**Who needs it and why**
- We run a hazardous-materials response service and build our own field equipment. One machine a year is built, and our fitters maintain it.
- Today two people in suits make the first entry. We want a tracked robot with an arm and cameras to go in first.

**What it must do**
- Pass a door opening 860 mm wide.
- Climb stairs of 180 mm rise and 280 mm going, and turn on the spot on rubber flooring.
- Drive at 0.3 m/s or faster.
- Carry 18 kg at full reach; reach at least 1.4 m from the arm's first lifting joint.
- Grip objects up to 70 mm across.
- Unlock doors (keys with 6 mm round shanks), work levers up to 20 mm thick and 19 mm hexagon stems.
- Hold open a self-closing door that pulls with 150 N.
- Test air for combustible gas and oxygen at any point in reach.
- Show the driver the held object close up, and the scene from at least 0.8 m above the floor.

**Safety**
- Rooms may hold combustible vapour. The robot must not ignite it, and must stop by itself if its protection fails.
- An outside body certifies it before first use.

**Limits**
- Mass: 330 kg at most.
- Mission: one hour. Ready within 30 minutes of the van's arrival.

**Fits our van**
- 24 V system and charger.
- Compressed air, 120 l/min, through a 14 x 10 mm hose.
- Control cable, 6 mm.

**Making and cost**
- Our trade is machining and sheet metal, with TIG welding. We cannot harden or grind gears, and one robot cannot pay for moulds or dies; simple drilling jigs are fine.
- Aim: €150,000 for material and bought parts.

# The design

## What stairs, doors and vapour ask for

I size everything at the 330 kg limit.

- **Stairs:** the slope is atan(180/280) = 32.7°, so the pull is 330 × 9.81 × 0.54 = 1,750 N. The nosings lie 333 mm apart.
- **Door:** 860 mm has to cover belts, wheels and body.
- **Vapour:** no motor, contact or lamp may meet the room's air unprotected.

## Long enough to climb, short enough to turn

| Layout | Stairs | Turning on rubber (friction 1) |
|---|---|---|
| Fixed tracks, axles 470 mm apart | one or two nosings touched, so it rocks | easy |
| Fixed tracks, 1,300 mm | at least three | needs 330 × 9.81 × 1.3/4 = 1,050 Nm |
| 470 mm plus hinged sections of 415 mm at both ends | at least three when down | 380 Nm when up |

The two sides can turn the robot with 180 Nm / 0.131 m × 0.727 m = 1,000 Nm. The long fixed track needs more than this rated figure, so I take the hinged sections.

Each main wheel has two lanes. The outer belt joins the main wheels and the inner one drives a section, so one motor a side moves three belts. The four wheel sets share their spindle, hub and drum, which serves the cost aim. Overall width is 833 mm.

Two sealed tubes on the axle lines each hold one track drive and one section drive. A reducer turns one arm of each section; a cross member takes the other arm along, which rides on a plain bush.

## Keeping vapour away from fifteen motors

Intrinsic safety cannot feed 600 W motors. Flameproof housings must contain an explosion. At 8 bar, the 3 mm deck over a 332 mm span would see about 0.8 × 332² / (2 × 3²) = 4,900 MPa.

I therefore keep clean air inside at 500 Pa. Purging raises the chassis to 1.9 kPa, about 12 MPa in the deck, so thin sheet and tube will do.

Five transducers watch the rooms, and a board compares them with 250 Pa in hardware. All other electronics start only after 18 minutes of proven pressure and flow. A lost room cuts the power to the drives and computer, and the spring brakes fall in. Batteries, fuses, main switch and the board with its sensors stay live, and need a protection of their own that is still to be worked out. The hand camera and the boom's lamp stand outside the rooms and are only sealed: both must become certified explosion-protected types. The purge takes 100 l/min of van air.

## Holding 18 kg at the end of the arm

The arm has 680 mm of upper arm and √(888² + 165²) = 903 mm from elbow to fingertips, 1,583 mm at full stretch. I estimate the upper arm at 24 kg and the forearm with hand at 17 kg.

At full stretch the shoulder would need 280 Nm for the payload and 268 for the arm: 548 of its 580 Nm, only 6% in hand. The controller therefore stops the elbow 50° short. This turns its 234 Nm away from the other 314, and leaves a reach of √(0.68² + 0.903² + 2 × 0.68 × 0.903 × cos 50°) = 1.44 m with the wrist straight. Pitching the wrist 39° up, until the hand lies level, adds 64 × (1 − cos 39°) = 14 Nm at the shoulder.

| Axis | Needs | Drive gives |
|---|---|---|
| Track, each side | 1,750/2 × 0.131 = 115 Nm, plus the belts' friction on the skids: its coefficient × 330 × 9.81 × cos 32.7°/2 × 0.131 = 178 Nm × coefficient | 180 Nm |
| Section | robot on its four end wheels, weight shared evenly: 330 × 9.81/2 × 0.415 = 672 Nm | 780 Nm |
| Torso, on a 10° floor | 512 × sin 10° = 89 Nm | 170 Nm |
| Shoulder | √(314² + 234² + 2 × 314 × 234 × cos 50°) + 14 = 512 Nm | 580 Nm |
| Elbow | 159 + 75 = 234 Nm | 580 Nm |
| Wrist pitch | 18 × 9.81 × 0.332 + about 5 = 64 Nm | 70 Nm |
| Wrist roll | load 0.1 m off axis: 18 Nm | 24 Nm |
| Boom, on stairs | 6 kg × 9.81 × 0.43 × 0.54 = 14 Nm | 43, less 26 for seals and bushings = 17 Nm |

The elbow is far too strong. It shares every drive piece with the shoulder, which saves design, set-ups and spares on a one-off.

A motor in line with each joint would make it about 240 mm wide. Both motors instead lie lengthwise in the upper arm's tube. Each drives a 5:1 bevel pair and a 160:1 strain-wave unit, and the joint is 176 mm over its cheeks. The bevel gears are bought hardened, since we cannot harden them.

The torso's crossed-roller bearing is rated for 580 Nm of tilt while turning, against the same 512 Nm on the level. On a 10° floor the shoulder, about 0.19 m above it, leans out and adds 59 × 9.81 × 0.19 × sin 10° = 19 Nm: 531 Nm.

**Tipping:** with the front section down, load and forearm give about 33 kg·m against 144; to the side, where the outer belts reach 405 mm from the middle, about 32 against 90. With it up, the arm's side gives 59 against 50 and the robot tips. The controller therefore lets the arm leave its travelling pose only with both sections down, and lets a section up only with the arm back in that pose; the axes' encoders tell it both. In that pose the upper arm leans back and the fingertips are 0.66 m ahead of the torso. With 18 kg in the hand this gives 18 × 0.66 + 17 × 0.22 − 24 × 0.11 = 13 kg·m, and 7 more as the torso stands ahead of the wheels: 20 against 50.

The three-axis wrist is bought. Designing one for a single robot would cost more than it saves.

## Hand, tools and doors

A self-locking M8 screw moves a nut that swings two cranks. Outer links keep the fingers parallel, and they open to 78 mm. I estimate the grip at 133 N. With friction 0.5 on two pads that holds 133 N, less than the 177 N of 18 kg. Heavy loads therefore need a handle, or a head with channels for the fingertips. For bare ones the gripper's motor, screw and links must give 177 N a pad plus a reserve against slipping, still to be worked out.

One finger is drilled. A pump in the forearm draws air through it to a detector in the forearm's wall. A leak there would put vapour beside the wrist's motors, so pump, hose and detector must go outside the arm as an intrinsically safe unit. Its mount, its supply and the hose's way past the wrist's three axes have to be worked out.

The deck carries coned holders for a socket tool, a lever tool and the key tool. A winch line with a toggle, wedged behind a door, holds it open: 12 Nm / 0.033 m = 360 N on the full drum.

## Seeing past the arm

A camera fixed to the arm sees only the work, so there is one at the hand and another on a 430 mm boom. The boom turns round the torso housing on two rings, with its tilt axis 905 mm up. Air reaches it through grooves under those rings. Their bushings are fabric phenolic, which grows with heat much as aluminium does and so keeps its play.

## What the pieces are made of

Nothing is cast or moulded at one robot a year.

| Pieces | Material | Process and what it asks |
|---|---|---|
| Floor, walls, rim, deck | 5052-H32 | laser; side walls bent; all but the deck TIG welded; end walls drilled after that |
| Frame plates | 6061-T6, 12 mm | laser, holes jig-drilled |
| Axle tubes; wheel hubs, wheel drums and discs | 6061-T6 | turned in two set-ups |
| Section arms, bevel cases, brackets | 6061-T6 | milled, pockets open to one side |
| Spindles, end axles | 7075-T6 | turned |
| Half shafts, roller axles | 42CrMo4 | sawn; turned |
| Torso gears, boom pinion | C45 | hobbed, left soft |
| Boom's toothed ring | C45 | turned, straight grooves cut |
| Skids | antistatic HDPE, filled with carbon black | sawn, grooved; the belts rub it, and plain HDPE could spark; the bolts lead its charge away |
| Gripper nut | phosphor bronze | milled |

The half shaft is a 20 mm square bar. At the 360 Nm peak it sees 360,000 / (0.208 × 20³) = 216 MPa. Quenched and tempered, with a yield of about 750 MPa, it bears 0.58 × 750 = 435 MPa in shear; the order must ask for that condition.

Motors, reducers, wrist, bellows, belts, cameras, detector and all electronics but the interlock board are bought.

## Leads, hoses and room to plug in

The harnesses to the axle tubes and along the arm run inside hoses that also carry the air. The arm's harness rises through the hollow torso reducer in a fixed guide tube, away from the fast input. The leads of the axle and elbow drives lie in loops, so these drives are plugged in before they slide into their tubes; the shoulder drive is plugged in through the elbow's end of the arm. Open slots in the upper arm let the glands slide in too. The control cable leaves along a rod ending 975 mm behind the middle, clear of the lowered rear track at 762 mm.

## Building and repair

1. Frame plates and axle tubes, then drives, sections, wheels and belts.
2. The welded chassis, then the torso column, screwed on from inside while the chassis is empty.
3. Winch, air, electronics and batteries; then the deck.
4. Boom rings and turret, upper arm with both drives, forearm, wrist and gripper.
5. Boom and its camera; then purge and test.

For service the deck lifts off, and either arm drive comes out of its end of the tube with its gland on.

## Check against the brief

| Target | Verdict |
|---|---|
| 860 mm opening | met with the camera boom turned forward: 833 mm, only 13 mm a side; a boom turned sideways stands out past the tracks |
| Stairs; turning | turning torque suffices; the pull does up to a friction of (180 − 115)/178 = 0.365 between belt and skid, which must be measured: above it the belts need a slipperier inner face; balance and grip on the nosings to be tested |
| 0.3 m/s | met: 155°/s × 0.131 m = 0.35 m/s |
| 18 kg at full reach | missed by friction grip; with a handle or channelled head, the sections down and the load's centre at the fingertips it is within ratings, to be tested |
| 1.4 m reach | met: 1.44 m with the elbow's limit |
| 70 mm grip | met: 78 mm |
| Keys, levers, hexagon stems | met in size: 6.1 mm hole, 22 mm fork, 19.2 mm socket; whether the wrist roll's 24 Nm turns them is to be tested |
| Door, 150 N | pull met: 360 N; hold of the toggle to be tested |
| Air test in reach | provided at the fingertip; response to be tested |
| Close view; lens at 0.8 m | close view met by the hand camera; height met: 905 mm when level; it would be missed when tilted down more than 60°, so the controller stops the tilt at 55°, with the lens at 905 − 121 × sin 55° = 806 mm |
| No ignition, self-stop, certificate | no ignition: missed while sampled gas can leak inside the arm, and while hand camera, lamp and the circuits that stay live lack their protection; all three to be tested once that is changed |
| 330 kg | estimated 275 kg; to be weighed |
| One hour | to be tested: 1.0 kWh of lead-acid battery by its label, about 0.6 kWh if drawn in one hour; the 1.5 l bottle at 152 bar holds 228 l, so leaks must stay under 3.8 l/min |
| Ready in 30 minutes | 18 minutes of purge; to be tested |
| 24 V, van air, 6 mm cable | voltage and cable met; the charger must obey the socket's pilot contacts, which close only while purge air flows, to be tested; air flow met with 100 of 120 l/min; the 10 mm hose's hold on the regulator's 12 mm nipple to be tested |
| €150,000 | not costed: the parts list must be priced before ordering; shared arm drives, like wheel sets, the bought wrist and doing without moulds and dies serve it |

The weak spots are my own trades. At full reach the shoulder has about 13% in hand, and the torso bearing on a 10° floor and the wrist's pitch about 9%, resting on estimated masses; the arm must be weighed before release. At the wrist only the hand's 5 Nm is a guess, and 70 − 18 × 9.81 × 0.332 = 11 Nm are free for it; the hand must be weighed with its stronger gripper. Seals and bushings take more than half of the boom drive's torque. Purging needs the van's air, so a pressure loss inside a building ends the mission.

## It can still drop its load or ignite vapour

The model that follows has neither the stronger gripper nor the gas sampling outside the arm, nor the protection for hand camera, lamp and live circuits, and all of these hold up its release. The lock between arm and sections and the elbow's stop are the controller's, and must be proven before the arm first carries a load.

design.py (build123d, millimetres) builds the pieces and their assembly, and ends with product, the parts list, where each made piece names the folder of its shop programs. Its other words: bodies: what moves as one, the first standing still; joins: how the copies of a body hold; joints: a tree, each at 0 in the pose drawn; loops: pins that close a linkage; couples: gears, screws, belts and cables; rolls: how it runs on the floor; cables: drawn only; order: each copy with the way it comes from, and how far; show: about six seconds of the product at work; along: threaded on before the wire is fixed; slings: cloth or cord fast to two bodies; yearly: how many are made in a year; spec: the ratings, loads, sizes and flows of such a product; drives: what moves each axis; tools: tool points with their payload. Part 1 of 6:

FILE: design.py
"""III: a tracked hazardous-materials robot with two hinged track sections, a six-axis arm and a camera boom.

It is laid out facing -x, with its left side toward -y, and HEADING turns the whole of it on the floor.
Pieces that share an axis are built along z at their stations on that axis.
"""

from contextlib import contextmanager
from math import acos, asin, atan, atan2, cos, degrees, dist, hypot, pi, radians, sin, tan

from build123d import *


FRONT_LIFT, REAR_LIFT = 32, 42
TORSO_TURN, SHOULDER_LIFT, ELBOW_OPEN, WRIST_PITCH = 11, 71, 35, 30
BOOM_TURN, PAN_TURN = 98, -151
HEADING = Rot(0, 0, -90)

# Running gear; stations are measured outward from the middle plane
AXLE_X, AXLE_Z, SECTION_LENGTH = 235, 150, 415
FRAME_IN, FRAME_OUT, BELL_OUT = 150, 162, 172
ARM_IN, ARM_HUB_OUT, BLADE_IN, BLADE_OUT = 178, 200, 195, 213
AXLE_TUBE_D, AXLE_SEAT_D, AXLE_FLANGE_D, AXLE_PCD = 190, 166, 200, 178
SPINDLE_FLANGE, SPINDLE_PCD, SPINDLE_PILOT, SPINDLE_END = 212, 100, 70, 372
JOURNAL_D, BUSH_D, BELL_FLOOR = 140, 148, 188
GEARBOX_BACK, SWING_BACK, AXLE_MOTOR_PCD = 100, 112, 125
HUB_IN, HUB_OUT, HUB_FLANGE, RIB_IN, RIB_OUT, RIB_PCD = 250, 358, 300, 310, 320, 224
BELT_WIDTH, BELT_THICK, CLEAT, LUG_HOLE = 84, 7, 14, 22
WHEEL_IN, FLANGE_WIDTH, LANE = BLADE_OUT + 4, 8, BELT_WIDTH + 3  # a belt runs in a lane between two flanges
INNER_BELT = WHEEL_IN + FLANGE_WIDTH + LANE / 2
OUTER_BELT = INNER_BELT + FLANGE_WIDTH + LANE
DISC_IN = OUTER_BELT + LANE / 2
WHEEL_OUT = DISC_IN + FLANGE_WIDTH
WHEEL_D, WHEEL_FLANGE_D, WHEEL_BORE, WHEEL_LUGS, DRIVE_PCD, SQUARE = 258, 272, 248, 14, 82, 20
END_D, END_FLANGE_D, END_BORE, END_LUGS, END_HALF, END_BEARING = 183.1, 202, 174, 10, LANE / 2, LANE / 2 - 3
CORD = 2  # from a belt's inner face to its cords, where it keeps its pitch of 58.8
MAIN_CLEATS, SECTION_CLEATS = 31, 27
END_FOOT_D, END_FOOT, END_PCD, END_PILOT, END_FLOAT = 84, 12, 62, 6, 0.2
ROLLER_D, ROLLER_FOOT, ROLLER_FLANGE, ROLLER_END, ROLLER_CAP, ROLLER_PIN = 52, 12, 99, 104, 4.5, 20
ROLLER_ROOT_R, ROLLER_SPIGOT, ROLLER_TRAVEL, ROLLER_EAR, SLOT_WALL, JACK_DEPTH = 2, 14, 10, 28, 10, 5
MAIN_ROLLER, SECTION_ROLLER = (0, 62), (220, 60)
SKID_WIDTH, SKID_HEIGHT, SKID_BOLT, SKID_AT = 90, 42, 25, 212
MAIN_SKID, MAIN_SKID_PITCH, SECTION_SKID, SECTION_SKID_PITCH = 336, 80, 290, 110
SKID_SLEEVE, SKID_SLEEVE_WALL, SKID_HEEL, SKID_REBATE = 20, 4, 200, 6
HANGER_IN, HANGER_OUT, OUTRIGGER_Y = BLADE_IN + OUTER_BELT - INNER_BELT, BLADE_OUT + OUTER_BELT - INNER_BELT, -20
CRANK_FROM, CRANK_TO, CROSS_X, CROSS_PITCH = 118, 154, 136, 24
FRAME_END, FRAME_PLATE, CROSS_PLATE_HEIGHT = 225, 12, 70

# Chassis
NOSE, TAIL, HALF_BODY = -235, 420, 190
BAY_FRONT, BAY_REAR, HALF_BAYS = -145, 165, 395
UNDERSIDE, FLOOR, RIM, RIM_TOP, DECK, DECK_TOP = 327, 333, 515, 527, 529, 532
WALL, FRONT_WALL, REAR_WALL, RIM_WIDTH, BEND_R = 4, 12, 8, 24, 6
BATTERY, BATTERY_X, BATTERY_Y, TIE_ROD = (197, 165, 170), 10, 287, 110
WINCH_Y, WINCH_Z, TOGGLE_Y, TOGGLE_Z, TOGGLE_REACH = 105, 430, 145, 495, 215
WINCH_CORE, ROPE_D, ROPE_STOP, FAIRLEAD_Y, FAIRLEAD_Z, FAIRLEAD_EYE, TOGGLE_NECK = 60, 2, (6, 8), 168, 397, 18, 16
ISOLATOR_X, ISOLATOR_Z, ISOLATOR_D, CHARGE_Y, CHARGE_Z = -200, 482, 36, 164, 433
RELIEF_Y, RELIEF_Z, INLET_Y, INLET_Z = 82, 494, -100, 490  # air leaves by the front wall, and comes in by the rear wall
TANK_D, TANK_X, TANK_Y, TANK_Z = 100, 480, -15, 385
TANK_CLAMPS = TANK_Y - 70, TANK_Y + 100
REGULATOR_Y, REGULATOR_Z, TETHER_Z = 110, 495, 505
ROD_D, ROD_WALL, ROD_Z, ROD_FROM, ROD_TO, SLEEVE_FROM = 20, 3, 540, 490, 975, 670
HOLDER, HOLDERS, TOOL_SEAT_X = (96, 100, 72), ((218, 60), (345, 110)), 20
TOOL_SEAT, TOOL_PLUG, TOOL_PLUG_LENGTH, KEY_SEAT_X, KEY_SEAT, KEY_SEAT_DEPTH, STRUT_SLOT = 40, 39, 49, -31, 22.5, 36, 16
FUNNEL = 30  # the slope, from the axis, of the cones that guide a tool home

# Torso and camera boom; stations are heights above the floor
TORSO_X, TORSO_Y, TORSO_D, TORSO_BORE, TORSO_JOURNAL = -327, -60, 170, 150, 160
CAP_BOTTOM, TORSO_BOTTOM, MOTOR_STEP, TORSO_LEDGE, TORSO_TOP = 310, 352, 478, 550, 610
TORSO_WAIST, TORSO_LEDGE_BORE, TORSO_TOP_BORE, TORSO_CASE = 116, 120, 146, 40
TORSO_BOSS, TORSO_SPIGOT, TORSO_SEAL, AIR_SLOT = 100, 604, 606.8, (8, 3)
GUIDE_D, GUIDE_BORE, GUIDE_TOP = 32, 25, 608
BRACKETS, BRACKET_THICK, BRACKET_R = (366, 492), 40, 100
TORSO_OUTPUT, TURRET_SEAT, NECK_FOOT, NECK_TOP, NECK, NECK_GLAND = 600, 625, 640, 675, 114, 658
SPUR_MODULE, SPUR_WHEEL, SPUR_PINION, SPUR_Z, SPUR_WIDTH = 1, 68, 17, 484, 12
INPUT_D, INPUT_BORE, INPUT_PCD, INPUT_THREAD, SPUR_WEB, SPUR_BORE = 45, 36, 40.5, 6, 5, 34  # the reducer's hollow input, and the wheel's web on its end
PINION_HUB, PINION_HUB_LENGTH, CROSS_PIN, BOOM_PINION_WIDTH = 14, 7, 2.5, 10
BUSHINGS, BUSHING_D, BUSHING_FLANGE, RING_D, RING_THICK = (536, 593), 166, 2, 184, 14
BUSHING_BORE, AIR_GROOVE, RING_SEAL_OFFSET = TORSO_JOURNAL + 0.1, 3.4, 4.1
CROWN_TEETH, CROWN_ANGLE, BOOM_MODULE, BOOM_PINION, BOOM_PINION_ANGLE = 113, 30, 1.5, 14, 25
PINION_BUSH = (12, 14, 20)  # bore, outside, length
BOOM_Z, BOOM_D, BOOM_LENGTH, PLATE_IN, PLATE_OUT, SOCKET, FLANGE_OUT, BOOM_GLAND = 568, 45, 430, 102, 122, 125, 132, 245
CAN_D, CAN_BOTTOM, CAN_TOP, CAN_LID, TUBE_WALL = 110, 531, 709, 6, 3
SUPPORT_Z, SUPPORT_TOP, SUPPORT_HALF, SUPPORT_WALL, SUPPORT_END = 718, 764, 36, 7, 115
UPRIGHT_IN, UPRIGHT_FLOOR, UPRIGHT_OUT, TILT_Z = 62, 74, 94, 905
TILT_MOTOR_Z = TILT_Z - 164  # the centres for a belt of 420 and its idler
SMALL_PULLEY, LARGE_PULLEY, TILT_PITCH, TILT_CORD = 20, 40, 3, 0.38  # the belt's cords lie so far outside the pulleys
TILT_BELT, TILT_BACK, TILT_LANE, PULLEY_FLANGE = 6, 1.3, UPRIGHT_FLOOR + 5.5, 0.8  # its width, thickness and middle
IDLER_X, IDLER_Z, IDLER_THROW, IDLER_HEAD_D, IDLER_HEAD, IDLER_FLATS = -14.2, TILT_MOTOR_Z + 50, 3, 14, 4, 11
TILT_BORE, TILT_SHAFT_END = 11, UPRIGHT_FLOOR + 9  # a nylon bush lines it for the camera's harness
CASE_WIDTH, CASE_HEIGHT, CASE_SIDE, CASE_BACK, CASE_FRONT = 100, 90, 56, -52, 125

# Shoulder and elbow: x toward the upper arm's tube, z along the joint
SHOULDER_Z, UPPER_ARM, FOREARM_OFFSET, ARM_D = 765, 680, 165, 150
DRUM_D, DRUM_BORE, DRUM_BACK, DRUM_RECESS, DRUM_FLOOR, DRUM_MOUTH = 168, 158, -75, -64, -52, 9
CASE_MOUTH, CASE_BORE, CHEEK_IN, CHEEK_THICK, CHEEK_WIDTH = 10, 130, 76, 12, 136
BULKHEAD_FACE, TUBE_START, SLEEVE_END, SLEEVE_BORE, ARM_GLAND = 90, 115, 168, 128, 136
PINION_Z, BEVEL_MODULE, BEVEL_WHEEL, BEVEL_PINION, BEVEL_FACE = 33, 2, 60, 12, 14
REDUCER_PCD, OUTPUT_PCD, CHEEK_PCD, ARM_MOTOR_PCD = 142, 82, 48, 46
LEG_HALF, LEG_ROOT, LEG_TIP = 48, (-15, 82), (100, 228)

# Forearm and wrist; stations are measured forward from the elbow
CAP_BACK, FOREARM_FROM, FOREARM_TO, WRIST_FACE, CUFF_D = 112, 130, 490, 502, 166
CUFF_FROM, BEAD_FROM, BEAD_TO, BEAD, BELLOWS_WALL, CUFF_WALL, BAND = 492, 505, 508, 1.5, 1.5, 1.2, 11
FOLDS, FOLD_DEPTH, BELLOWS_ROOT, BELLOWS_TAPER = 12, 17, 142, 48  # the roots' diameter at the rear, and how much less it is at the front
PITCH_AT, YAW_AT, HEAD_END, FLANGE_AT, HEAD_D = 556, 622, 690, 698, 86
WRIST_MOTOR_D, WRIST_MOTOR_LENGTH, WRIST_MOTOR_PCD = 42, 140, 70
DETECTOR_AT, DETECTOR_ANGLE, DETECTOR, PUMP_AT, PUMP_FOOT = 245, 115, (62, 112), 280, 365

# Gripper; stations are measured forward from the wrist's flange
HAND_D, HAND_BORE, HAND_FLOOR, LID_IN, LID_OUT, LID_PCD = 96, 82, 8, 56, 64, 89
INNER_PIVOT, OUTER_PIVOT, LINK, TAIL_LENGTH, LINK_THICK, PALM_THICK = (24, 86), (41, 80), 55, 14, 12, 8
JAW_SHUT, JAW_OPEN, FINGER_LENGTH, FINGER_THICK, PAD, LEAD = -8, 35, 50, 28, 2, 1.25
TOOL_HEAD, TOOL_FLATS, TOOL_CHANNEL, TOOL_GRIP, TOOL_SHANK, TOOL_LENGTH, TOOL_STRUT = 48, 24, 20.1, 19, 22, 140, 114
TOOL_WALL, SOCKET_FLATS, SOCKET_DEPTH, FORK, FORK_DEPTH = 3, 19.2, 16, 22, 30
STRUT_D, STRUT_STRAIGHT, STRUT_R, STRUT_ANGLE, STRUT_REACH = 12, 30, 25, 45, 66
KEY_SHANK, KEY_DEPTH, HANDLE_D, HANDLE_DEPTH = 6, 14, 36, 25

# Gear motors: diameter, length, screw circle, screw, shaft, shaft length
GRIP_MOTOR, BOOM_MOTOR = (42, 36, 32, 4, 8, 48), (32, 95, 25, 3, 8, 28)
TILT_MOTOR, WINCH_MOTOR = (26, 48, 19, 3, 5, 21), (62, 130, 48, 5, 14, 66)

# Ball bearings: bore, outside, width
B6012, B6205, B6201, B6805, B6802, B63801 = (60, 95, 18), (25, 52, 15), (12, 32, 10), (25, 37, 7), (15, 24, 5), (12, 21, 7)
RACE_FLANGE_D, RACE_FLANGE = 26, 1.1  # of the two 6802

# ISO metric screws
PITCH = {3: 0.5, 4: 0.7, 5: 0.8, 6: 1, 8: 1.25, 10: 1.5, 12: 1.5, 16: 1.5, 20: 1.5, 25: 1.5}  # M12 to M25 are gland threads
CLEARANCE = {3: 3.4, 4: 4.5, 5: 5.5, 6: 6.6, 8: 9, 10: 11}
CAP_HEAD = {3: 5.5, 4: 7, 5: 8.5, 6: 10, 8: 13, 10: 16}
KEY = {3: 2.5, 4: 3, 5: 4, 6: 5, 8: 6, 10: 8}
SUNK_HEAD = 2.24
SLIP, PRESS, PIN_PRESS = 0.08, 0.04, 0.02
DOWEL, DOWEL_LENGTH, DOWEL_IN = 6, 16, 10  # it is pressed so deep into one piece, and slides into the next
DOWEL_ROOM, DOWEL_SLOT, DOWEL_FLOAT = DOWEL_LENGTH - DOWEL_IN + 1, DOWEL + SLIP, 1  # the depth that it slides into, a slot's width
TRUNNION_SEAT, TILT_SEAT = B6805[1] - PIN_PRESS, B6802[1] - PIN_PRESS / 2

# Seals. All rooms stand under 500 Pa of air. The spigots in the tubes, the torso and the pan can have O-rings of 2 mm cord,
# squeezed 25%, which enter over a ramp of 20 degrees and pass no hole; the greased ones of 60 Shore at the turret and the boom rings, 15%.
# The deck has a foam gasket. Shafts leave through the seals of their units or bearings. Every other bolted face of a room,
# and every screw, gland and plug in its walls, is set in anaerobic sealant. All other screws get thread locker.
SEAL_DEPTH, TURNING_SEAL_DEPTH, SEAL_WIDTH, SEAT_WALL, MOUTH_WALL, GASKET = 1.5, 1.7, 2.8, 2.5, 1.9, 3
RAMP, RAMP_RISE = 2.2, 0.8
ARM_SEAT, ARM_MOUTH, CAN_SEAT = ARM_D - 2 * SEAT_WALL, ARM_D - 2 * MOUTH_WALL, CAN_D - 2 * SEAT_WALL

# Leads, of thin-walled PTFE cores with those of brake and encoder: for motors with phases of 6, 2.5, 0.5 and 0.25 mm2;
# a supply pair, video or data line; the five cores to a room's transducer and flow contact
TRACK_LEAD, ARM_LEAD, WRIST_LEAD, SMALL_LEAD, PAIR, ROOM_LEAD = 9, 6.5, 4, 3.5, 2, 2.5

# Harnesses, the hoses round them, and their glands' threads and bores. The leads fill two thirds of a harness at most, and air passes beside it
MAIN_HARNESS, MAIN_HOSE, MAIN_GLAND, MAIN_GLAND_BORE = 16, 25, 25, 20  # to the upper arm: two arm leads and the forearm's
AXLE_HARNESS, AXLE_HOSE = 14, 21  # a track, an arm and a room lead
HARNESS, HOSE_D, HOSE_GLAND, HOSE_BORE = 11, 17, 20, 14  # to the forearm: three wrist leads and the gripper's, three pairs and a room lead
BOOM_HARNESS, DECK_THREAD, GLAND_RISE = 9, 16, 9  # three small leads and the camera's
HAND_HARNESS, CAMERA_HARNESS = 6.5, 5  # two pairs and a room lead; to the gripper also a small lead
FITTING_R, FITTING_RISE, FITTING_REACH = 34, 39, 46
AIR_HOSE, BLEED_THREAD, BLEED_HOLE = 14, 8, 3

X, Y, Z = Vector(1, 0, 0), Vector(0, 1, 0), Vector(0, 0, 1)
CUT = Mode.SUBTRACT


# Outlines


def polar(r, angle):
    return r * cos(radians(angle)), r * sin(radians(angle))


def corners(points):
    """A closed chain through corners (x, y, size): a positive size rounds the corner, a negative one chamfers it.
    Gives (point, a point on the arc that leads to it or None)."""
    chain = []
    for k, (x, y, *size) in enumerate(points):
        here, size = Vector(x, y), size[0] if size else 0
        back, on = ((Vector(*points[(k + step) % len(points)][:2]) - here).normalized() for step in (-1, 1))
        half = radians(back.get_angle(on)) / 2
        reach = size / tan(half) if size > 0 else -size
        chain.append((here + back * reach, None))
        if size:
            chain.append((here + on * reach, here + (back + on).normalized() * (size / sin(half) - size) if size > 0 else None))
    return chain


def chained(chain):
    """The face inside a closed chain of lines and arcs."""
    edges = [
        Edge.make_three_point_arc(a, via, b) if via else Edge.make_line(a, b)
        for (a, _), (b, via) in zip(chain[-1:] + chain, chain)
        if (a - b).length > 1e-6
    ]
    face = Face(Wire(edges))
    return face if face.normal_at().Z > 0 else -face


def outline(points):
    return chained(corners(points))


def oblong(x0, x1, y0, y1, r=0):
    return outline([(x0, y0, r), (x1, y0, r), (x1, y1, r), (x0, y1, r)])


def blended(d, face, r=10):
    """A circle joined to a face, with fillets in the two hollows where they meet."""
    with BuildSketch(mode=Mode.PRIVATE) as shape:
        Circle(d / 2)
        add(face)
        fillet([v for v in shape.vertices() if abs(Vector(v).length - d / 2) < 1e-3 and face.outer_wire().distance_to(v) < 1e-3], r)
    return shape.face()


def half_section(points, edge=0.5):
    """Corners (radius, z, size) for points (diameter, z[, size]) that go anticlockwise; outer edges get a lead-in chamfer."""
    flat = [(d / 2, z) for d, z, *_ in points]
    out = []
    for k, (r, z) in enumerate(flat):
        (r0, z0), (r1, z1) = flat[k - 1], flat[(k + 1) % len(flat)]
        square = (r - r0) * (z1 - z) - (z - z0) * (r1 - r) > 0.99 * dist((r0, z0), (r, z)) * dist((r, z), (r1, z1))
        room = r > 0 and min(dist((r0, z0), (r, z)), dist((r, z), (r1, z1))) >= 3 * edge
        out.append((r, z, points[k][2] if len(points[k]) > 2 else -edge * (square and room)))
    return out


def section(points, edge=0.5):
    """The half section of a turned piece, to be revolved about z."""
    return Plane.XZ * outline(half_section(points, edge))


def runs(circles):
    """The straight runs of a band that goes anticlockwise round circles (x, y, r); a negative r lies outside it.
    Gives (start, end, heading in radians)."""
    out = []
    for (x0, y0, r0), (x1, y1, r1) in zip(circles, circles[1:] + circles[:1]):
        heading = atan2(y1 - y0, x1 - x0) + asin((r0 - r1) / hypot(x1 - x0, y1 - y0))
        side = Vector(sin(heading), -cos(heading))
        out.append((Vector(x0, y0) + side * r0, Vector(x1, y1) + side * r1, heading))
    return out


def wrap(r, arriving, leaving):
    return (leaving - arriving) % (2 * pi) if r >= 0 else -((arriving - leaving) % (2 * pi))


def banded(circles, grow=0):
    """The face inside that band."""
    circles = [(x, y, r + grow) for x, y, r in circles]
    straight, chain = runs(circles), []
    for k, (x, y, r) in enumerate(circles):
        start, end, heading = straight[k]
        middle = heading - wrap(r, straight[k - 1][2], heading) / 2
        chain += [(start, Vector(x + r * sin(middle), y - r * cos(middle)) if r else None), (end, None)]
    return chained(chain)


def stations(circles, count, first):
    """Places at even steps along that band, x along it and y inward."""
    straight, legs = runs(circles), []
    for k, (start, end, heading) in enumerate(straight):
        circle = circles[(k + 1) % len(circles)]
        legs += [((end - start).length, heading, start, None)]
        legs += [(circle[2] * wrap(circle[2], heading, straight[(k + 1) % len(circles)][2]), heading, None, circle)]
    whole, out = sum(leg[0] for leg in legs), []
    for k in range(count):
        left = (first + k * whole / count) % whole
        for length, heading, start, circle in legs:
            if left <= length:
                break
            left -= length
        if circle:
            heading += left / circle[2]
            out.append(Pos(circle[0] + circle[2] * sin(heading), circle[1] - circle[2] * cos(heading)) * Rot(0, 0, degrees(heading)))
        else:
            out.append(Pos(start + Vector(cos(heading), sin(heading)) * left) * Rot(0, 0, degrees(heading)))
    return out


def flank(module, teeth, shift, pressure, backlash):
    """(radius, half angle) of an involute tooth at its root, the foot of its flank, the flank's middle and its tip."""
    involute = lambda a: tan(a) - a
    pitch, alpha = module * teeth / 2, radians(pressure)
    base, root, tip = pitch * cos(alpha), pitch - module * (1.25 - shift), pitch + module * (1 + shift)
    half = (pi / 2 + 2 * shift * tan(alpha) - backlash / module) / teeth + involute(alpha)
    foot = max(base, root)
    return [(r, half - involute(acos(min(base / r, 1)))) for r in (root, foot, (foot + tip) / 2, tip)]


def tooth(steps, centre=0):
    """One tooth's chain from root to root, about the direction centre."""
    rise, fall = ([Vector(*polar(r, centre + way * degrees(a))) for r, a in steps] for way in (-1, 1))
    return [(rise[0], None), (rise[1], None), (rise[3], rise[2]), (fall[3], Vector(*polar(steps[3][0], centre))), (fall[1], fall[2]), (fall[0], None)]


def gear(module, teeth, pressure=20, backlash=0.08):
    steps = flank(module, teeth, 0, pressure, backlash)
    return chained([link for k in range(teeth) for link in tooth(steps, 360 * k / teeth)])


# Places: z points out of the face, toward the drill and the screwdriver


def spots(points, way=Z):
    return [Location(Plane(origin=point, z_dir=way)) for point in points]


def ring(count, pcd, z, start=0, way=Z):
    return spots([(*polar(pcd / 2, start + 360 * k / count), z) for k in range(count)], way)


def around(count, d, z, start=0):
    return [Rot(0, 0, start + 360 * k / count) * Pos(d / 2, 0, z) * Rot(0, 90, 0) for k in range(count)]


def deeper(places, by):
    return [place * Pos(0, 0, -by) for place in places]


def opposite(places, thickness):
    return [place * Pos(0, 0, -thickness) * Rot(180, 0, 0) for place in places]


def within(frame, places):
    return [frame * place for place in places]


def grid(xs, ys, z, way=Z):
    return spots([(x, y, z) for x in xs for y in ys], way)


def both(size):
    return -size, size


# Features of the piece that is being built


def slab(face, z0, z1, mode=Mode.ADD, on=Plane.XY):
    extrude(on * (Pos(0, 0, z0) * face), z1 - z0, dir=on.z_dir, mode=mode)


def disc(d, z0, z1, mode=Mode.ADD, at=(0, 0), on=Plane.XY):
    slab(Pos(*at) * Face(Wire.make_circle(d / 2)), z0, z1, mode, on)


def groove(d, z0, z1):
    """An outside groove down to the diameter d."""
    revolve(Plane.XZ * oblong(d / 2, d / 2 + 20, z0, z1), Axis.Z, mode=CUT)


def seal_groove(bore, z):
    """For the O-ring of a spigot that goes into the bore."""
    groove(bore - 2 * SEAL_DEPTH, z - SEAL_WIDTH / 2, z + SEAL_WIDTH / 2)


def drill(places, d, depth, blind=False, tap=False, ream=False, sink=0, recess=None):
    """Holes; a tapped one stands at its major diameter, a blind one ends in the drill's point. recess: (diameter, depth) of a counterbore."""
    mouth = [(sink, 0), (d, (d - sink) / 2)] if sink else [(recess[0], 0), (recess[0], -recess[1]), (d, -recess[1])] if recess else [(d, 0)]
    end, last = [(d, -depth)], (d, -depth)
    if blind and tap:
        last = (d - PITCH[d], -depth - 2 * PITCH[d])
        end += [(last[0], -depth), last]
    tip = (0, last[1] - 0.3 * last[0] * blind)
    cutter = Solid.revolve(Plane.XZ * outline([(across / 2, z) for across, z in [(0, 0), *mouth, *end, tip]]), 360, Axis.Z)
    add([cutter.moved(place) for place in places], mode=CUT)


def lead_in(places, d, wide=0.5, slope=45):
    """Cones the mouths of milled bores, so wide at the face; the slope is from the axis."""
    cone = Solid.revolve(Plane.XZ * outline([(0, 0), (d / 2 + wide, 0), (d / 2 - 0.2, -(wide + 0.2) / tan(radians(slope))), (0, -(wide + 0.2) / tan(radians(slope)))]), 360, Axis.Z)
    add([cone.moved(place) for place in places], mode=CUT)


def dowel_seats(places):
    drill(places, DOWEL - PIN_PRESS, DOWEL_IN + 1, blind=True, ream=True)


def dowel_holes(places):
    drill(places, DOWEL + PIN_PRESS, DOWEL_ROOM, blind=True, ream=True)


def dowel_pair(places):
    """The first dowel locates the piece in a hole; the second only clocks it, in a slot in line with the first."""
    hole, slot = places
    dowel_holes([hole])
    mouth = Plane(origin=slot.position, x_dir=slot.position - hole.position, z_dir=slot.z_axis.direction)
    slab(banded([(x, 0, 0) for x in both(DOWEL_FLOAT)], DOWEL_SLOT / 2), -DOWEL_ROOM, 0, CUT, mouth)


def tapped(places, m, depth):
    drill(places, m, depth, blind=True, tap=True)


def tapped_through(places, m, depth):
    drill(places, m, depth, tap=True)


def cleared(places, m, depth):
    drill(places, CLEARANCE[m], depth)


def countersunk(places, m, depth):
    drill(places, CLEARANCE[m], depth, sink=round(SUNK_HEAD * m + 0.05, 1))


def flatted(d):
    """The section of a shaft with one flat."""
    return chained([(Vector(*polar(d / 2, 37)), None), (Vector(*polar(d / 2, -37)), Vector(-d / 2, 0))])


def hexagon(flats):
    return outline([polar(flats / 2 / cos(pi / 6), 60 * k) for k in range(6)])


# Running gear

BELT_R, END_R, DIP_R = WHEEL_D / 2 + CORD, END_D / 2 + CORD, ROLLER_D / 2 + CLEAT + BELT_THICK - CORD  # at the cords
MAIN_BAND = [(-AXLE_X, 0, BELT_R), (AXLE_X, 0, BELT_R), (*MAIN_ROLLER, -DIP_R)]
SECTION_BAND = [(0, 0, BELT_R), (SECTION_LENGTH, 0, END_R), (*SECTION_ROLLER, -DIP_R)]
RUN_START, RUN_END, RUN_HEADING = runs(SECTION_BAND)[0]
WHEEL_PHASE = -90 - degrees(AXLE_X / BELT_R)
MAIN_SKID_AT = Pos(0, CORD - BELT_R)
SECTION_SKID_AT = Pos(RUN_START) * Rot(0, 0, degrees(RUN_HEADING)) * Pos(SKID_AT, CORD)
FRAME_TOP = UNDERSIDE - AXLE_Z

AXLE_SCREWS = ring(12, AXLE_PCD, BELL_OUT, 15)
SPINDLE_SCREWS = ring(8, SPINDLE_PCD, SPINDLE_FLANGE)
RIB_SCREWS = ring(6, RIB_PCD, RIB_OUT)
DISC_SCREWS = around(6, WHEEL_D, DISC_IN - 10, 30)
DRIVE_SCREWS = ring(6, DRIVE_PCD, WHEEL_OUT)
MAIN_SKID_BOLTS = grid((-MAIN_SKID_PITCH, 0, MAIN_SKID_PITCH), [SKID_BOLT], SKID_WIDTH)
SECTION_SKID_BOLTS = grid(both(SECTION_SKID_PITCH / 2), [SKID_BOLT], SKID_WIDTH)
END_SCREWS = ring(6, END_PCD, BLADE_IN - INNER_BELT, 30, -Z)
END_SEAT, END_CAP = END_BEARING + END_FLOAT, END_HALF + FLANGE_WIDTH + 1
JACK_SCREW = spots([(0, ROLLER_TRAVEL + ROLLER_EAR, -JACK_DEPTH)], Y)
CROSS_PLATE_SCREWS = grid(both(FRAME_END - FRAME_PLATE / 2), (FRAME_TOP - 55, FRAME_TOP - 20), FRAME_OUT)
FRAME_SCREW_X = (-180, -60, 60, 180)
AXLE_WAIST, AXLE_BORE, AXLE_SEAL = 176, 164, FRAME_IN - 8
AXLE_GLAND, AXLE_JUNCTION, AXLE_PORT, AXLE_BLEED = (around(1, AXLE_WAIST, 0, angle) for angle in (165, 90, 270, 30))


def belt_phase(lift):
    """Where the first lug of a section's belt lies, so that its lugs meet the holes of the main wheel."""
    return BELT_R * (radians(WHEEL_PHASE - lift + 90) - RUN_HEADING)


def outrigger_screws(z, way):
    return within(Pos(0, OUTRIGGER_Y), ring(4, 42, z, 45, way))


def cross_screws(hand):
    return grid([hand * CROSS_X], (-CROSS_PITCH, 0, CROSS_PITCH), BLADE_OUT)


def make_frame_plate():
    ring_r, belly = 110, -70
    with BuildPart() as plate:
        slab(oblong(-FRAME_END, FRAME_END, belly, FRAME_TOP), FRAME_IN, FRAME_OUT)
        for x in both(AXLE_X):
            disc(2 * ring_r, FRAME_IN, FRAME_OUT, at=(x, 0))
            disc(AXLE_SEAT_D + 2 * RAMP_RISE, FRAME_IN, FRAME_OUT, CUT, (x, 0))
            cleared(within(Pos(x, 0), deeper(AXLE_SCREWS, BELL_OUT - FRAME_OUT)), 6, FRAME_PLATE)
        cleared(CROSS_PLATE_SCREWS, 6, FRAME_PLATE)
        cleared(outrigger_screws(FRAME_OUT, Z), 8, FRAME_PLATE)
        tapped(grid(FRAME_SCREW_X, [FRAME_TOP], FRAME_IN + FRAME_PLATE / 2, Y), 6, 17)
    return plate.part


def make_cross_plate():
    with BuildPart() as plate:
        slab(oblong(-FRAME_IN, FRAME_IN, FRAME_TOP - CROSS_PLATE_HEIGHT, FRAME_TOP), 0, FRAME_PLATE)
        for way in both(1):
            tapped(grid([way * FRAME_IN], [s.position.Y for s in CROSS_PLATE_SCREWS[:2]], FRAME_PLATE / 2, X * way), 6, 15)
    return plate.part


def make_axle_tube():
    bore, seat, mouth = AXLE_BORE, FRAME_IN - 16, AXLE_SEAT_D + 2 * RAMP_RISE
    with BuildPart() as tube:
        revolve(section([(mouth, -FRAME_IN), (AXLE_TUBE_D, -FRAME_IN), (AXLE_TUBE_D, FRAME_IN), (mouth, FRAME_IN), (AXLE_SEAT_D, FRAME_IN - RAMP),
                         (AXLE_SEAT_D, seat), (bore, seat), (bore, -seat), (AXLE_SEAT_D, -seat), (AXLE_SEAT_D, RAMP - FRAME_IN)]), Axis.Z)
        groove(AXLE_WAIST, 25 - FRAME_IN, FRAME_IN - 25)
        ends = deeper(AXLE_SCREWS, BELL_OUT - FRAME_IN)
        tapped(ends + opposite(ends, 2 * FRAME_IN), 6, 16)
        tapped_through(AXLE_GLAND, MAIN_GLAND, 8)
        tapped_through(AXLE_PORT, 8, 8)
        tapped_through(AXLE_BLEED, BLEED_THREAD, 8)
        cleared(AXLE_JUNCTION, 4, 8)
    return tube.part


def make_track_bell():
    spigot, pocket, mouth = AXLE_SEAT_D - SLIP, 118, FRAME_IN - 14
    with BuildPart() as bell:
        revolve(section([(pocket, mouth), (spigot, mouth), (spigot, FRAME_OUT), (AXLE_FLANGE_D, FRAME_OUT), (AXLE_FLANGE_D, BELL_OUT),
                         (JOURNAL_D - 0.4, BELL_OUT), (JOURNAL_D - 0.4, ARM_HUB_OUT), (SPINDLE_PILOT, ARM_HUB_OUT),
                         (SPINDLE_PILOT, BELL_FLOOR), (pocket, BELL_FLOOR)]), Axis.Z)
        seal_groove(AXLE_SEAT_D, AXLE_SEAL)
        countersunk(AXLE_SCREWS, 6, BELL_OUT - FRAME_OUT)
        cleared(deeper(SPINDLE_SCREWS, SPINDLE_FLANGE - ARM_HUB_OUT), 10, ARM_HUB_OUT - BELL_FLOOR)
    return bell.part


def tension_slot(x, y, face, thick):
    """A roller's spigot slides in it, and a jack screw pushes that down to tension the belt; its washer and bolt lie in a recess behind."""
    slot = [(x, y - ROLLER_TRAVEL, 0), (x, y + ROLLER_TRAVEL, 0)]
    slab(banded(slot, ROLLER_SPIGOT / 2 + 0.1), face - thick, face, CUT)
    slab(banded(slot, 15), face - thick, face - SLOT_WALL, CUT)
    tapped_through(within(Pos(x, y, face), JACK_SCREW), 6, ROLLER_EAR - ROLLER_SPIGOT / 2 + 1)


def side_arm(hand):
    """A cranked side arm. hand 1 rides on the track bell, hand -1 is bolted to the swing reducer."""
    hub_r, tip_r, lug_r, bore, blade = 88, 70, 15, BUSH_D if hand > 0 else SPINDLE_PILOT, BLADE_OUT - BLADE_IN
    bolts = [(hand * p.X, p.Y) for p in (place.position for place in within(SECTION_SKID_AT, SECTION_SKID_BOLTS))]
    roller_x, roller_y, tip = hand * SECTION_ROLLER[0], SECTION_ROLLER[1], (hand * SECTION_LENGTH, 0)
    waist = (hand * 160, 122, -40)  # here it swings past the floor
    circles = [(0, 0, hub_r), *((*bolt, lug_r) for bolt in bolts), (*tip, tip_r), (roller_x, roller_y + ROLLER_TRAVEL, ROLLER_EAR), waist][::hand]
    with BuildPart() as arm:
        slab(banded(circles), ARM_IN, BLADE_OUT)
        slab(oblong(-hand * 200, hand * CRANK_FROM, -200, 200), ARM_HUB_OUT, BLADE_OUT, CUT)
        slab(oblong(hand * CRANK_TO, hand * 600, -200, 200), ARM_IN, BLADE_IN, CUT)
        disc(bore, ARM_IN, ARM_HUB_OUT, CUT)
        lead_in(spots([(0, 0, ARM_HUB_OUT)]) + spots([(0, 0, ARM_IN)], -Z), bore)
        for x0, x1, y0, y1 in ((CRANK_TO + 16, roller_x * hand - 26, -62, 62), (roller_x * hand + 28, SECTION_LENGTH - 48, -55, 56)):  # lightening pockets
            slab(oblong(hand * x0, hand * x1, y0, y1, 10), BLADE_IN + 6, BLADE_OUT, CUT)
        tension_slot(roller_x, roller_y, BLADE_OUT, blade)
        disc(B6205[0], BLADE_OUT - END_PILOT - 1, BLADE_OUT, CUT, tip)
        lead_in([Pos(*tip, BLADE_OUT)], B6205[0])
        countersunk(within(Pos(*tip, INNER_BELT), END_SCREWS), 8, blade)
        countersunk(cross_screws(hand), 10, BLADE_OUT - ARM_IN)
        tapped_through(spots([(*bolt, BLADE_OUT) for bolt in bolts]), 10, blade)
        if hand < 0:
            cleared(deeper(SPINDLE_SCREWS, SPINDLE_FLANGE - ARM_HUB_OUT), 10, ARM_HUB_OUT - ARM_IN)
    return arm.part


def make_riding_arm():
    return side_arm(1)


def make_driven_arm():
    return side_arm(-1)


def make_arm_bush():
    """Its flange is shut in between the arm and the bell."""
    flange, foot, shank = 160, BELL_OUT + 0.5, BUSH_D + 2 * PRESS
    with BuildPart() as bush:
        revolve(section([(JOURNAL_D, foot), (flange, foot), (flange, ARM_IN), (shank, ARM_IN), (shank, ARM_HUB_OUT), (JOURNAL_D, ARM_HUB_OUT)]), Axis.Z)
    return bush.part


def make_cross_member():
    width, height = 30, 70
    with BuildPart() as bar:
        slab(oblong(CROSS_X - width / 2, CROSS_X + width / 2, -height / 2, height / 2), -ARM_IN, ARM_IN)
        ends = deeper(cross_screws(1), BLADE_OUT - ARM_IN)
        tapped(ends + opposite(ends, 2 * ARM_IN), 10, 24)
    return bar.part


def make_spindle():
    bore, flange, barrel, seat, pilot = 32, 130, 70, B6012[0], SPINDLE_PILOT - SLIP
    with BuildPart() as spindle:
        revolve(section([(bore, ARM_HUB_OUT - 4), (pilot, ARM_HUB_OUT - 4), (pilot, ARM_HUB_OUT), (flange, ARM_HUB_OUT), (flange, SPINDLE_FLANGE),
                         (barrel, SPINDLE_FLANGE), (barrel, HUB_IN), (seat, HUB_IN), (seat, SPINDLE_END, -1.5), (bore, SPINDLE_END)]), Axis.Z)
        groove(seat - 3, HUB_OUT - 4, HUB_OUT)  # relief of the M60 x 2 thread
        cleared(SPINDLE_SCREWS, 10, SPINDLE_FLANGE - ARM_HUB_OUT)
    return spindle.part


def make_wheel_hub():
    seat, width = B6012[1] - PIN_PRESS, B6012[2]
    barrel, bore, flange = 110, 86, WHEEL_BORE - SLIP
    with BuildPart() as hub:
        revolve(section([(seat, HUB_IN), (barrel, HUB_IN), (barrel, HUB_FLANGE), (flange, HUB_FLANGE), (flange, RIB_IN), (barrel, RIB_IN),
                         (barrel, HUB_OUT), (seat, HUB_OUT), (seat, HUB_OUT - width), (bore, HUB_OUT - width), (bore, HUB_IN + width),
                         (seat, HUB_IN + width)]), Axis.Z)
        tapped_through(deeper(RIB_SCREWS, RIB_OUT - RIB_IN), 8, RIB_IN - HUB_FLANGE)
    return hub.part


def make_bearing_spacer():
    bore, start, end = B6012[0] + 0.2, HUB_IN + B6012[2], HUB_OUT - B6012[2]
    with BuildPart() as spacer:
        revolve(section([(bore, start), (68, start), (68, end), (bore, end)]), Axis.Z)
    return spacer.part


def make_wheel_drum():
    rib, middle = 208, (INNER_BELT + OUTER_BELT) / 2
    with BuildPart() as drum:
        revolve(section([(WHEEL_BORE, WHEEL_IN), (WHEEL_FLANGE_D, WHEEL_IN), (WHEEL_FLANGE_D, middle + FLANGE_WIDTH / 2),
                         (WHEEL_D, middle + FLANGE_WIDTH / 2), (WHEEL_D, DISC_IN), (WHEEL_BORE, DISC_IN), (WHEEL_BORE, RIB_OUT), (rib, RIB_OUT),
                         (rib, RIB_IN), (WHEEL_BORE, RIB_IN)]), Axis.Z)
        groove(WHEEL_D, WHEEL_IN + FLANGE_WIDTH, middle - FLANGE_WIDTH / 2)
        drill(around(WHEEL_LUGS, WHEEL_D, INNER_BELT) + around(WHEEL_LUGS, WHEEL_D, OUTER_BELT), LUG_HOLE, 10)
        cleared(RIB_SCREWS, 8, RIB_OUT - RIB_IN)
        countersunk(DISC_SCREWS, 6, 9)
    return drum.part


def wheel_disc(driven):
    spigot, recess, mouth, web, rim, rim_top = WHEEL_BORE - SLIP, 227, DISC_IN - 20, WHEEL_OUT - 7, 254, WHEEL_OUT + 1.5
    with BuildPart() as cover:
        revolve(section([(0, web), (recess, web), (recess, mouth), (spigot, mouth), (spigot, DISC_IN), (WHEEL_FLANGE_D, DISC_IN),
                         (WHEEL_FLANGE_D, rim_top, 5), (rim, rim_top), (rim, WHEEL_OUT), (0, WHEEL_OUT)]), Axis.Z)
        tapped_through(deeper(DISC_SCREWS, (WHEEL_D - spigot) / 2), 6, 11)
        if driven:
            countersunk(DRIVE_SCREWS, 8, WHEEL_OUT - web)
    return cover.part


def make_plain_disc():
    return wheel_disc(False)


def make_drive_disc():
    return wheel_disc(True)


def make_drive_hub():
    face, flange, back, half = WHEEL_OUT - 7, WHEEL_OUT - 19, WHEEL_OUT - 37, SQUARE / 2 + 0.1
    with BuildPart() as hub:
        revolve(section([(SQUARE, back), (45, back), (45, flange), (100, flange), (100, face), (SQUARE, face)]), Axis.Z)
        slab(oblong(-half, half, -half, half), back, face, CUT)
        tapped_through(deeper(DRIVE_SCREWS, WHEEL_OUT - face), 8, face - flange)
    return hub.part


def make_half_shaft():
    with BuildPart() as shaft:
        slab(oblong(*both(SQUARE / 2), *both(SQUARE / 2)), BELL_FLOOR - 22, WHEEL_OUT - 7.5)
    return shaft.part


def make_end_drum():
    with BuildPart() as drum:
        revolve(section([(END_BORE, -END_HALF), (END_D, -END_HALF), (END_D, END_HALF), (END_BORE, END_HALF)]), Axis.Z)
        drill(around(END_LUGS, END_D, 0), LUG_HOLE, 11)
    return drum.part


def make_end_disc():
    seat, width = B6205[1] - PIN_PRESS, B6205[2]
    spigot, face, dish, well, boss, shoulder = END_BORE + 2 * PRESS, END_HALF + FLANGE_WIDTH, 184, 88, 66, 44
    back = END_BEARING - width - 4
    with BuildPart() as wheel:
        revolve(section([(shoulder, back), (boss, back), (boss, END_HALF - 8), (spigot, END_HALF - 8), (spigot, END_HALF), (END_FLANGE_D, END_HALF),
                         (END_FLANGE_D, face, 4), (dish, face), (dish - 10, face - 5), (well, face - 5), (well, END_BEARING), (seat, END_BEARING),
                         (seat, END_BEARING - width), (shoulder, END_BEARING - width)]), Axis.Z)
    return wheel.part


def make_end_axle():
    """Its flange is screwed flat on the blade, and lies in the well of the inner disc."""
    face, pilot, shank, shoulder = BLADE_OUT - INNER_BELT, B6205[0] - SLIP, B6205[0] - 0.01, 32
    with BuildPart() as axle:
        revolve(section([(0, face - END_PILOT), (pilot, face - END_PILOT), (pilot, face), (END_FOOT_D, face), (END_FOOT_D, face + END_FOOT),
                         (shoulder, face + END_FOOT, 2), (shoulder, -END_BEARING), (shank, -END_BEARING, 0.8), (shank, END_SEAT), (0, END_SEAT)]), Axis.Z)
        tapped_through(deeper(END_SCREWS, BLADE_OUT - BLADE_IN), 8, END_FOOT)
        tapped(spots([(0, 0, END_SEAT)]), 10, 22)
    return axle.part


def make_end_cap():
    """It stands on the axle's end and leaves the wheel its end float, so that its screw never loads the bearings."""
    shoulder, cap, boss, back, face = 32, 76, 38, END_BEARING + 2, END_CAP - 5
    with BuildPart() as cover:
        revolve(section([(0, END_SEAT), (shoulder, END_SEAT), (shoulder, back), (cap, back), (cap, face, 2), (boss, face), (boss, END_CAP, 4), (0, END_CAP)]), Axis.Z)
        countersunk([Pos(0, 0, END_CAP)], 10, END_CAP - END_SEAT)
    return cover.part


def make_roller():
    bore, flange = ROLLER_PIN + 3, 68
    with BuildPart() as roller:
        revolve(section([(bore, ROLLER_FOOT + 0.3), (ROLLER_D, ROLLER_FOOT + 0.3), (ROLLER_D, ROLLER_FLANGE), (flange, ROLLER_FLANGE),
                         (flange, ROLLER_END - 0.3, 2), (bore, ROLLER_END - 0.3)]), Axis.Z)
    return roller.part


def make_roller_axle():
    pin, foot, end = ROLLER_PIN - 0.05, 50, 1 - SLOT_WALL
    with BuildPart() as axle:
        revolve(section([(0, end), (ROLLER_SPIGOT, end), (ROLLER_SPIGOT, 0), (foot, 0), (foot, ROLLER_FOOT), (pin, ROLLER_FOOT, ROLLER_ROOT_R),
                         (pin, ROLLER_END), (0, ROLLER_END)]), Axis.Z)
        tapped(spots([(0, 0, end)], -Z), 10, 17.5)
        tapped(spots([(0, 0, ROLLER_END)]), 6, 15)
    return axle.part


def make_roller_cap():
    with BuildPart() as cap:
        revolve(section([(0, ROLLER_END), (30, ROLLER_END), (30, ROLLER_END + ROLLER_CAP), (0, ROLLER_END + ROLLER_CAP)]), Axis.Z)
        countersunk(spots([(0, 0, ROLLER_END + ROLLER_CAP)]), 6, ROLLER_CAP)
    return cap.part


def skid(length, bolts):
    half, middle = length / 2, INNER_BELT - BLADE_OUT
    slab(outline([(-half, 0), (half, 0), (half - SKID_HEIGHT, SKID_HEIGHT), (SKID_HEIGHT - half, SKID_HEIGHT)]), 0, SKID_WIDTH)
    slab(oblong(-half, half, 0, 11), middle - 12, middle + 12, CUT)  # guides the belt's lugs
    drill(bolts, SKID_SLEEVE + 0.5, SKID_WIDTH)


def make_main_skid():
    with BuildPart() as bar:
        skid(MAIN_SKID, MAIN_SKID_BOLTS)
        for side in both(1):  # the cleats of the sections' belts pass here
            slab(oblong(side * SKID_HEEL / 2, side * MAIN_SKID, 0, SKID_HEIGHT), 0, SKID_REBATE, CUT)
    return bar.part


def make_section_skid():
    with BuildPart() as bar:
        skid(SECTION_SKID, SECTION_SKID_BOLTS)
    return bar.part


def make_skid_sleeve():
    """It takes its bolt's pull and the skid's load to the plate, so that the plastic isn't squeezed."""
    with BuildPart() as sleeve:
        disc(SKID_SLEEVE, 0, SKID_WIDTH)
        disc(SKID_SLEEVE - 2 * SKID_SLEEVE_WALL, 0, SKID_WIDTH, CUT)
    return sleeve.part


def make_outrigger():
    with BuildPart() as bar:
        disc(60, FRAME_OUT, HANGER_IN, at=(0, OUTRIGGER_Y))
        tapped(outrigger_screws(FRAME_OUT, -Z) + outrigger_screws(HANGER_IN, Z), 8, 20)
    return bar.part


def make_hanger():
    bolts = within(MAIN_SKID_AT * Pos(0, 0, HANGER_OUT - SKID_WIDTH), MAIN_SKID_BOLTS)
    low, (x, y), thick = bolts[0].position.Y, MAIN_ROLLER, HANGER_OUT - HANGER_IN
    with BuildPart() as plate:
        slab(banded([(-MAIN_SKID_PITCH, low, 15), (MAIN_SKID_PITCH, low, 15), (x, y + ROLLER_TRAVEL, ROLLER_EAR)]), HANGER_IN, HANGER_OUT)
        tension_slot(x, y, HANGER_OUT, thick)
        tapped_through(bolts, 10, thick)
        cleared(outrigger_screws(HANGER_OUT, Z), 8, thick)
    return plate.part


def make_belt(circles, count, first):
    """A rubber belt with cleats outside and drive lugs inside; its cords run round the circles."""
    places, top = stations(circles, count, first), BELT_THICK - CORD + CLEAT
    cleat = outline([(-15, -3), (-11, -top), (11, -top), (15, -3)])
    lug = Solid.make_cone(9, 6, CORD + 8, Plane(origin=(0, 0, 0), z_dir=Y))
    with BuildPart() as belt:
        slab(banded(circles, BELT_THICK - CORD), *both(BELT_WIDTH / 2))
        add([Solid.extrude(place * Pos(0, 0, -BELT_WIDTH / 2) * cleat, Z * BELT_WIDTH) for place in places])
        slab(banded(circles, -CORD), *both(BELT_WIDTH / 2), CUT)
        add([lug.moved(place) for place in places])
    return belt.part


# Chassis

PLAN = [(NOSE, HALF_BODY), (BAY_FRONT, HALF_BODY), (BAY_FRONT, HALF_BAYS), (BAY_REAR, HALF_BAYS), (BAY_REAR, HALF_BODY), (TAIL, HALF_BODY)]
INSIDE_NOSE, INSIDE_TAIL = NOSE + FRONT_WALL, TAIL - REAR_WALL
FRAME_SCREWS = grid(FRAME_SCREW_X, both(FRAME_IN + FRAME_PLATE / 2), FLOOR)

BATTERIES = [Pos(BATTERY_X, side * BATTERY_Y, FLOOR) * Rot(0, 0, 90 + 90 * side) for side in both(1)]
BATTERY_BOLTS, BATTERY_FRAME_SCREWS = grid(both(TIE_ROD), [0], 0), grid(both(TIE_ROD), both(60), 0)
BATTERY_POSTS = grid(both(BATTERY[0] / 2 - 25), [55], BATTERY[2])
FLOOR_GLANDS = grid(both(150), [-131], UNDERSIDE, -Z)
FLOOR_PORT = spots([(-190, 120, FLOOR)])
STOP_AT, DECK_GLAND = Pos(122, -352, DECK_TOP), Pos(-120, 40, DECK_TOP)
ISOLATOR_AT = Location(Plane(origin=(ISOLATOR_X, HALF_BODY, ISOLATOR_Z), x_dir=Z, z_dir=Y))  # x up, z out of the right wall
ISOLATOR_SCREWS = grid(both(25), [0], 0)
HOLDER_SCREWS = grid(both(32), both(34), DECK, -Z)
TOOL_POSTS, LEVER_TOP, LEVER_AT = both(12), 36, Pos(0, -36, 16)
LEVER_SCREW, GRIP_HEAD_AT = around(1, 100, 26, 270), Pos(0, 0, LEVER_TOP) * Rot(0, 0, 90)
ROPE_ANCHOR, TOGGLE_EYE = Pos(-WINCH_CORE / 2 - ROPE_D, 0, FRONT_WALL + 44), around(1, TOGGLE_NECK, 9, 180)

# Bought electronics: length, width, height and places; each stands on two lugs
AMPLIFIER, COMPUTER, CONVERTER, MAIN_SWITCH, FUSE, VIDEO = (130, 25, 76), (240, 140, 140), (90, 30, 45), (60, 30, 30), (50, 24, 25), (90, 30, 60)
JUNCTION, PLUG_PANEL, MODULE_LUG, LUG_THICK = (44, 32, 20), (92, 40, 20), 7, 3
AMPLIFIERS = [Pos(-15, 36 * (k - 3.5), FLOOR) for k in range(8)] + [Pos(150, 36 * (k - 2.5), FLOOR) for k in range(7)]
COMPUTER_AT = Pos(312, 0, FLOOR) * Rot(0, 0, 90)
CONVERTERS = [Pos(20, 177, FLOOR), Pos(290, 150, FLOOR)]  # 12 V and 5 V
MAIN_SWITCH_AT, FUSE_AT, VIDEO_AT = Pos(0, -165, FLOOR), Pos(102, -175, FLOOR), Pos(305, -150, FLOOR)
FLOOR_JUNCTIONS = [Pos(x, y, FLOOR) * Rot(0, 0, turn) for x, y, turn in ((-68, -177, 0), (221, -148, 0), (-112, -2, 90))]  # front axle, rear axle, boom
PANEL_AT = Pos(-118, -72, FLOOR) * Rot(0, 0, 90)  # the arm's
PANEL_SOCKETS, PANEL_SCREWS = grid([15 * (k - 2.5) for k in range(6)], both(11), PLUG_PANEL[2]), grid(both(30), [0], 0)
BOARD, BOARD_THICK, BOARD_AT, BOARD_LIFT = (100, 80), 1.6, Pos(-160, 62, FLOOR), 10
BOARD_PLUGS = {"supply": (43, 6), "converters": (43, -6), "computer": (43, -21), "switch": (-43, -22), "stop": (-43, -7), "chassis": (-43, 20),
               "front axle": (-27, -31), "rear axle": (-9, -31), "arm": (9, -31), "boom": (27, -31)}
BOARD_SCREWS = grid(both(BOARD[0] / 2 - 5), both(BOARD[1] / 2 - 5), 0)
MODULES = [(AMPLIFIER, AMPLIFIERS[:5] + AMPLIFIERS[8:10]), (AMPLIFIER, AMPLIFIERS[5:8] + AMPLIFIERS[10:]), (COMPUTER, [COMPUTER_AT]), (CONVERTER, CONVERTERS),
           (MAIN_SWITCH, [MAIN_SWITCH_AT]), (FUSE, [FUSE_AT]), (VIDEO, [VIDEO_AT])]

# The end walls are built flat: x across the robot, y up, z along the robot
ON_FRONT = Plane(origin=(0, 0, 0), x_dir=Y, z_dir=X).location
BRACKET_SCREWS, BRACKET_DOWELS = grid((-82, -50, 50, 82), [13], 0), grid(both(66), [13], 0)
FRONT_WALL_DOWELS = within(Pos(TORSO_Y, BRACKETS[0], NOSE), opposite(BRACKET_DOWELS, 0))
PASSAGE_D, PASSAGE_Z = 25, BRACKETS[0] + BRACKET_THICK / 2
WINCH_AT = Pos(WINCH_Y, WINCH_Z, INSIDE_NOSE) * Rot(180, 0, 0)
FAIRLEAD_AT, CHARGE_AT, RELIEF_AT = spots([(FAIRLEAD_Y, FAIRLEAD_Z, NOSE), (CHARGE_Y, CHARGE_Z, NOSE), (RELIEF_Y, RELIEF_Z, NOSE)], -Z)
TANK_SCREWS = grid(TANK_CLAMPS, (TANK_Z - 36, TANK_Z + 36), INSIDE_TAIL, -Z)
ROD_SCREWS = grid([0], (452, 476), INSIDE_TAIL, -Z)
REGULATOR_SCREWS = grid((REGULATOR_Y - 14, REGULATOR_Y + 14), [REGULATOR_Z], INSIDE_TAIL, -Z)
TETHER_GLAND, INLET_AT = spots([(0, TETHER_Z, TAIL), (INLET_Y, INLET_Z, TAIL)])


def plan(inset=0, r=BEND_R):
    """Corners of the chassis' right half from nose to tail, inset from its outside."""
    shifts = [(1, -1), (1, -1), (1, -1), (-1, -1), (-1, -1), (-1, -1)]
    return [(x + inset * dx, y + inset * dy, size) for (x, y), (dx, dy), size in zip(PLAN, shifts, (0, r, r + WALL, r + WALL, r, 0))]


def whole_plan(inset=0):
    return plan(inset) + [(x, -y, r) for x, y, r in plan(inset)[::-1]]


def deck_screws():
    line, places = whole_plan(RIM_WIDTH - 7), []
    for (x0, y0, _), (x1, y1, _) in zip(line, line[1:] + line[:1]):
        count = max(round(hypot(x1 - x0, y1 - y0) / 125), 1)
        places += [Pos(x0 + (x1 - x0) * k / count, y0 + (y1 - y0) * k / count, DECK_TOP) for k in range(count)]
    return places
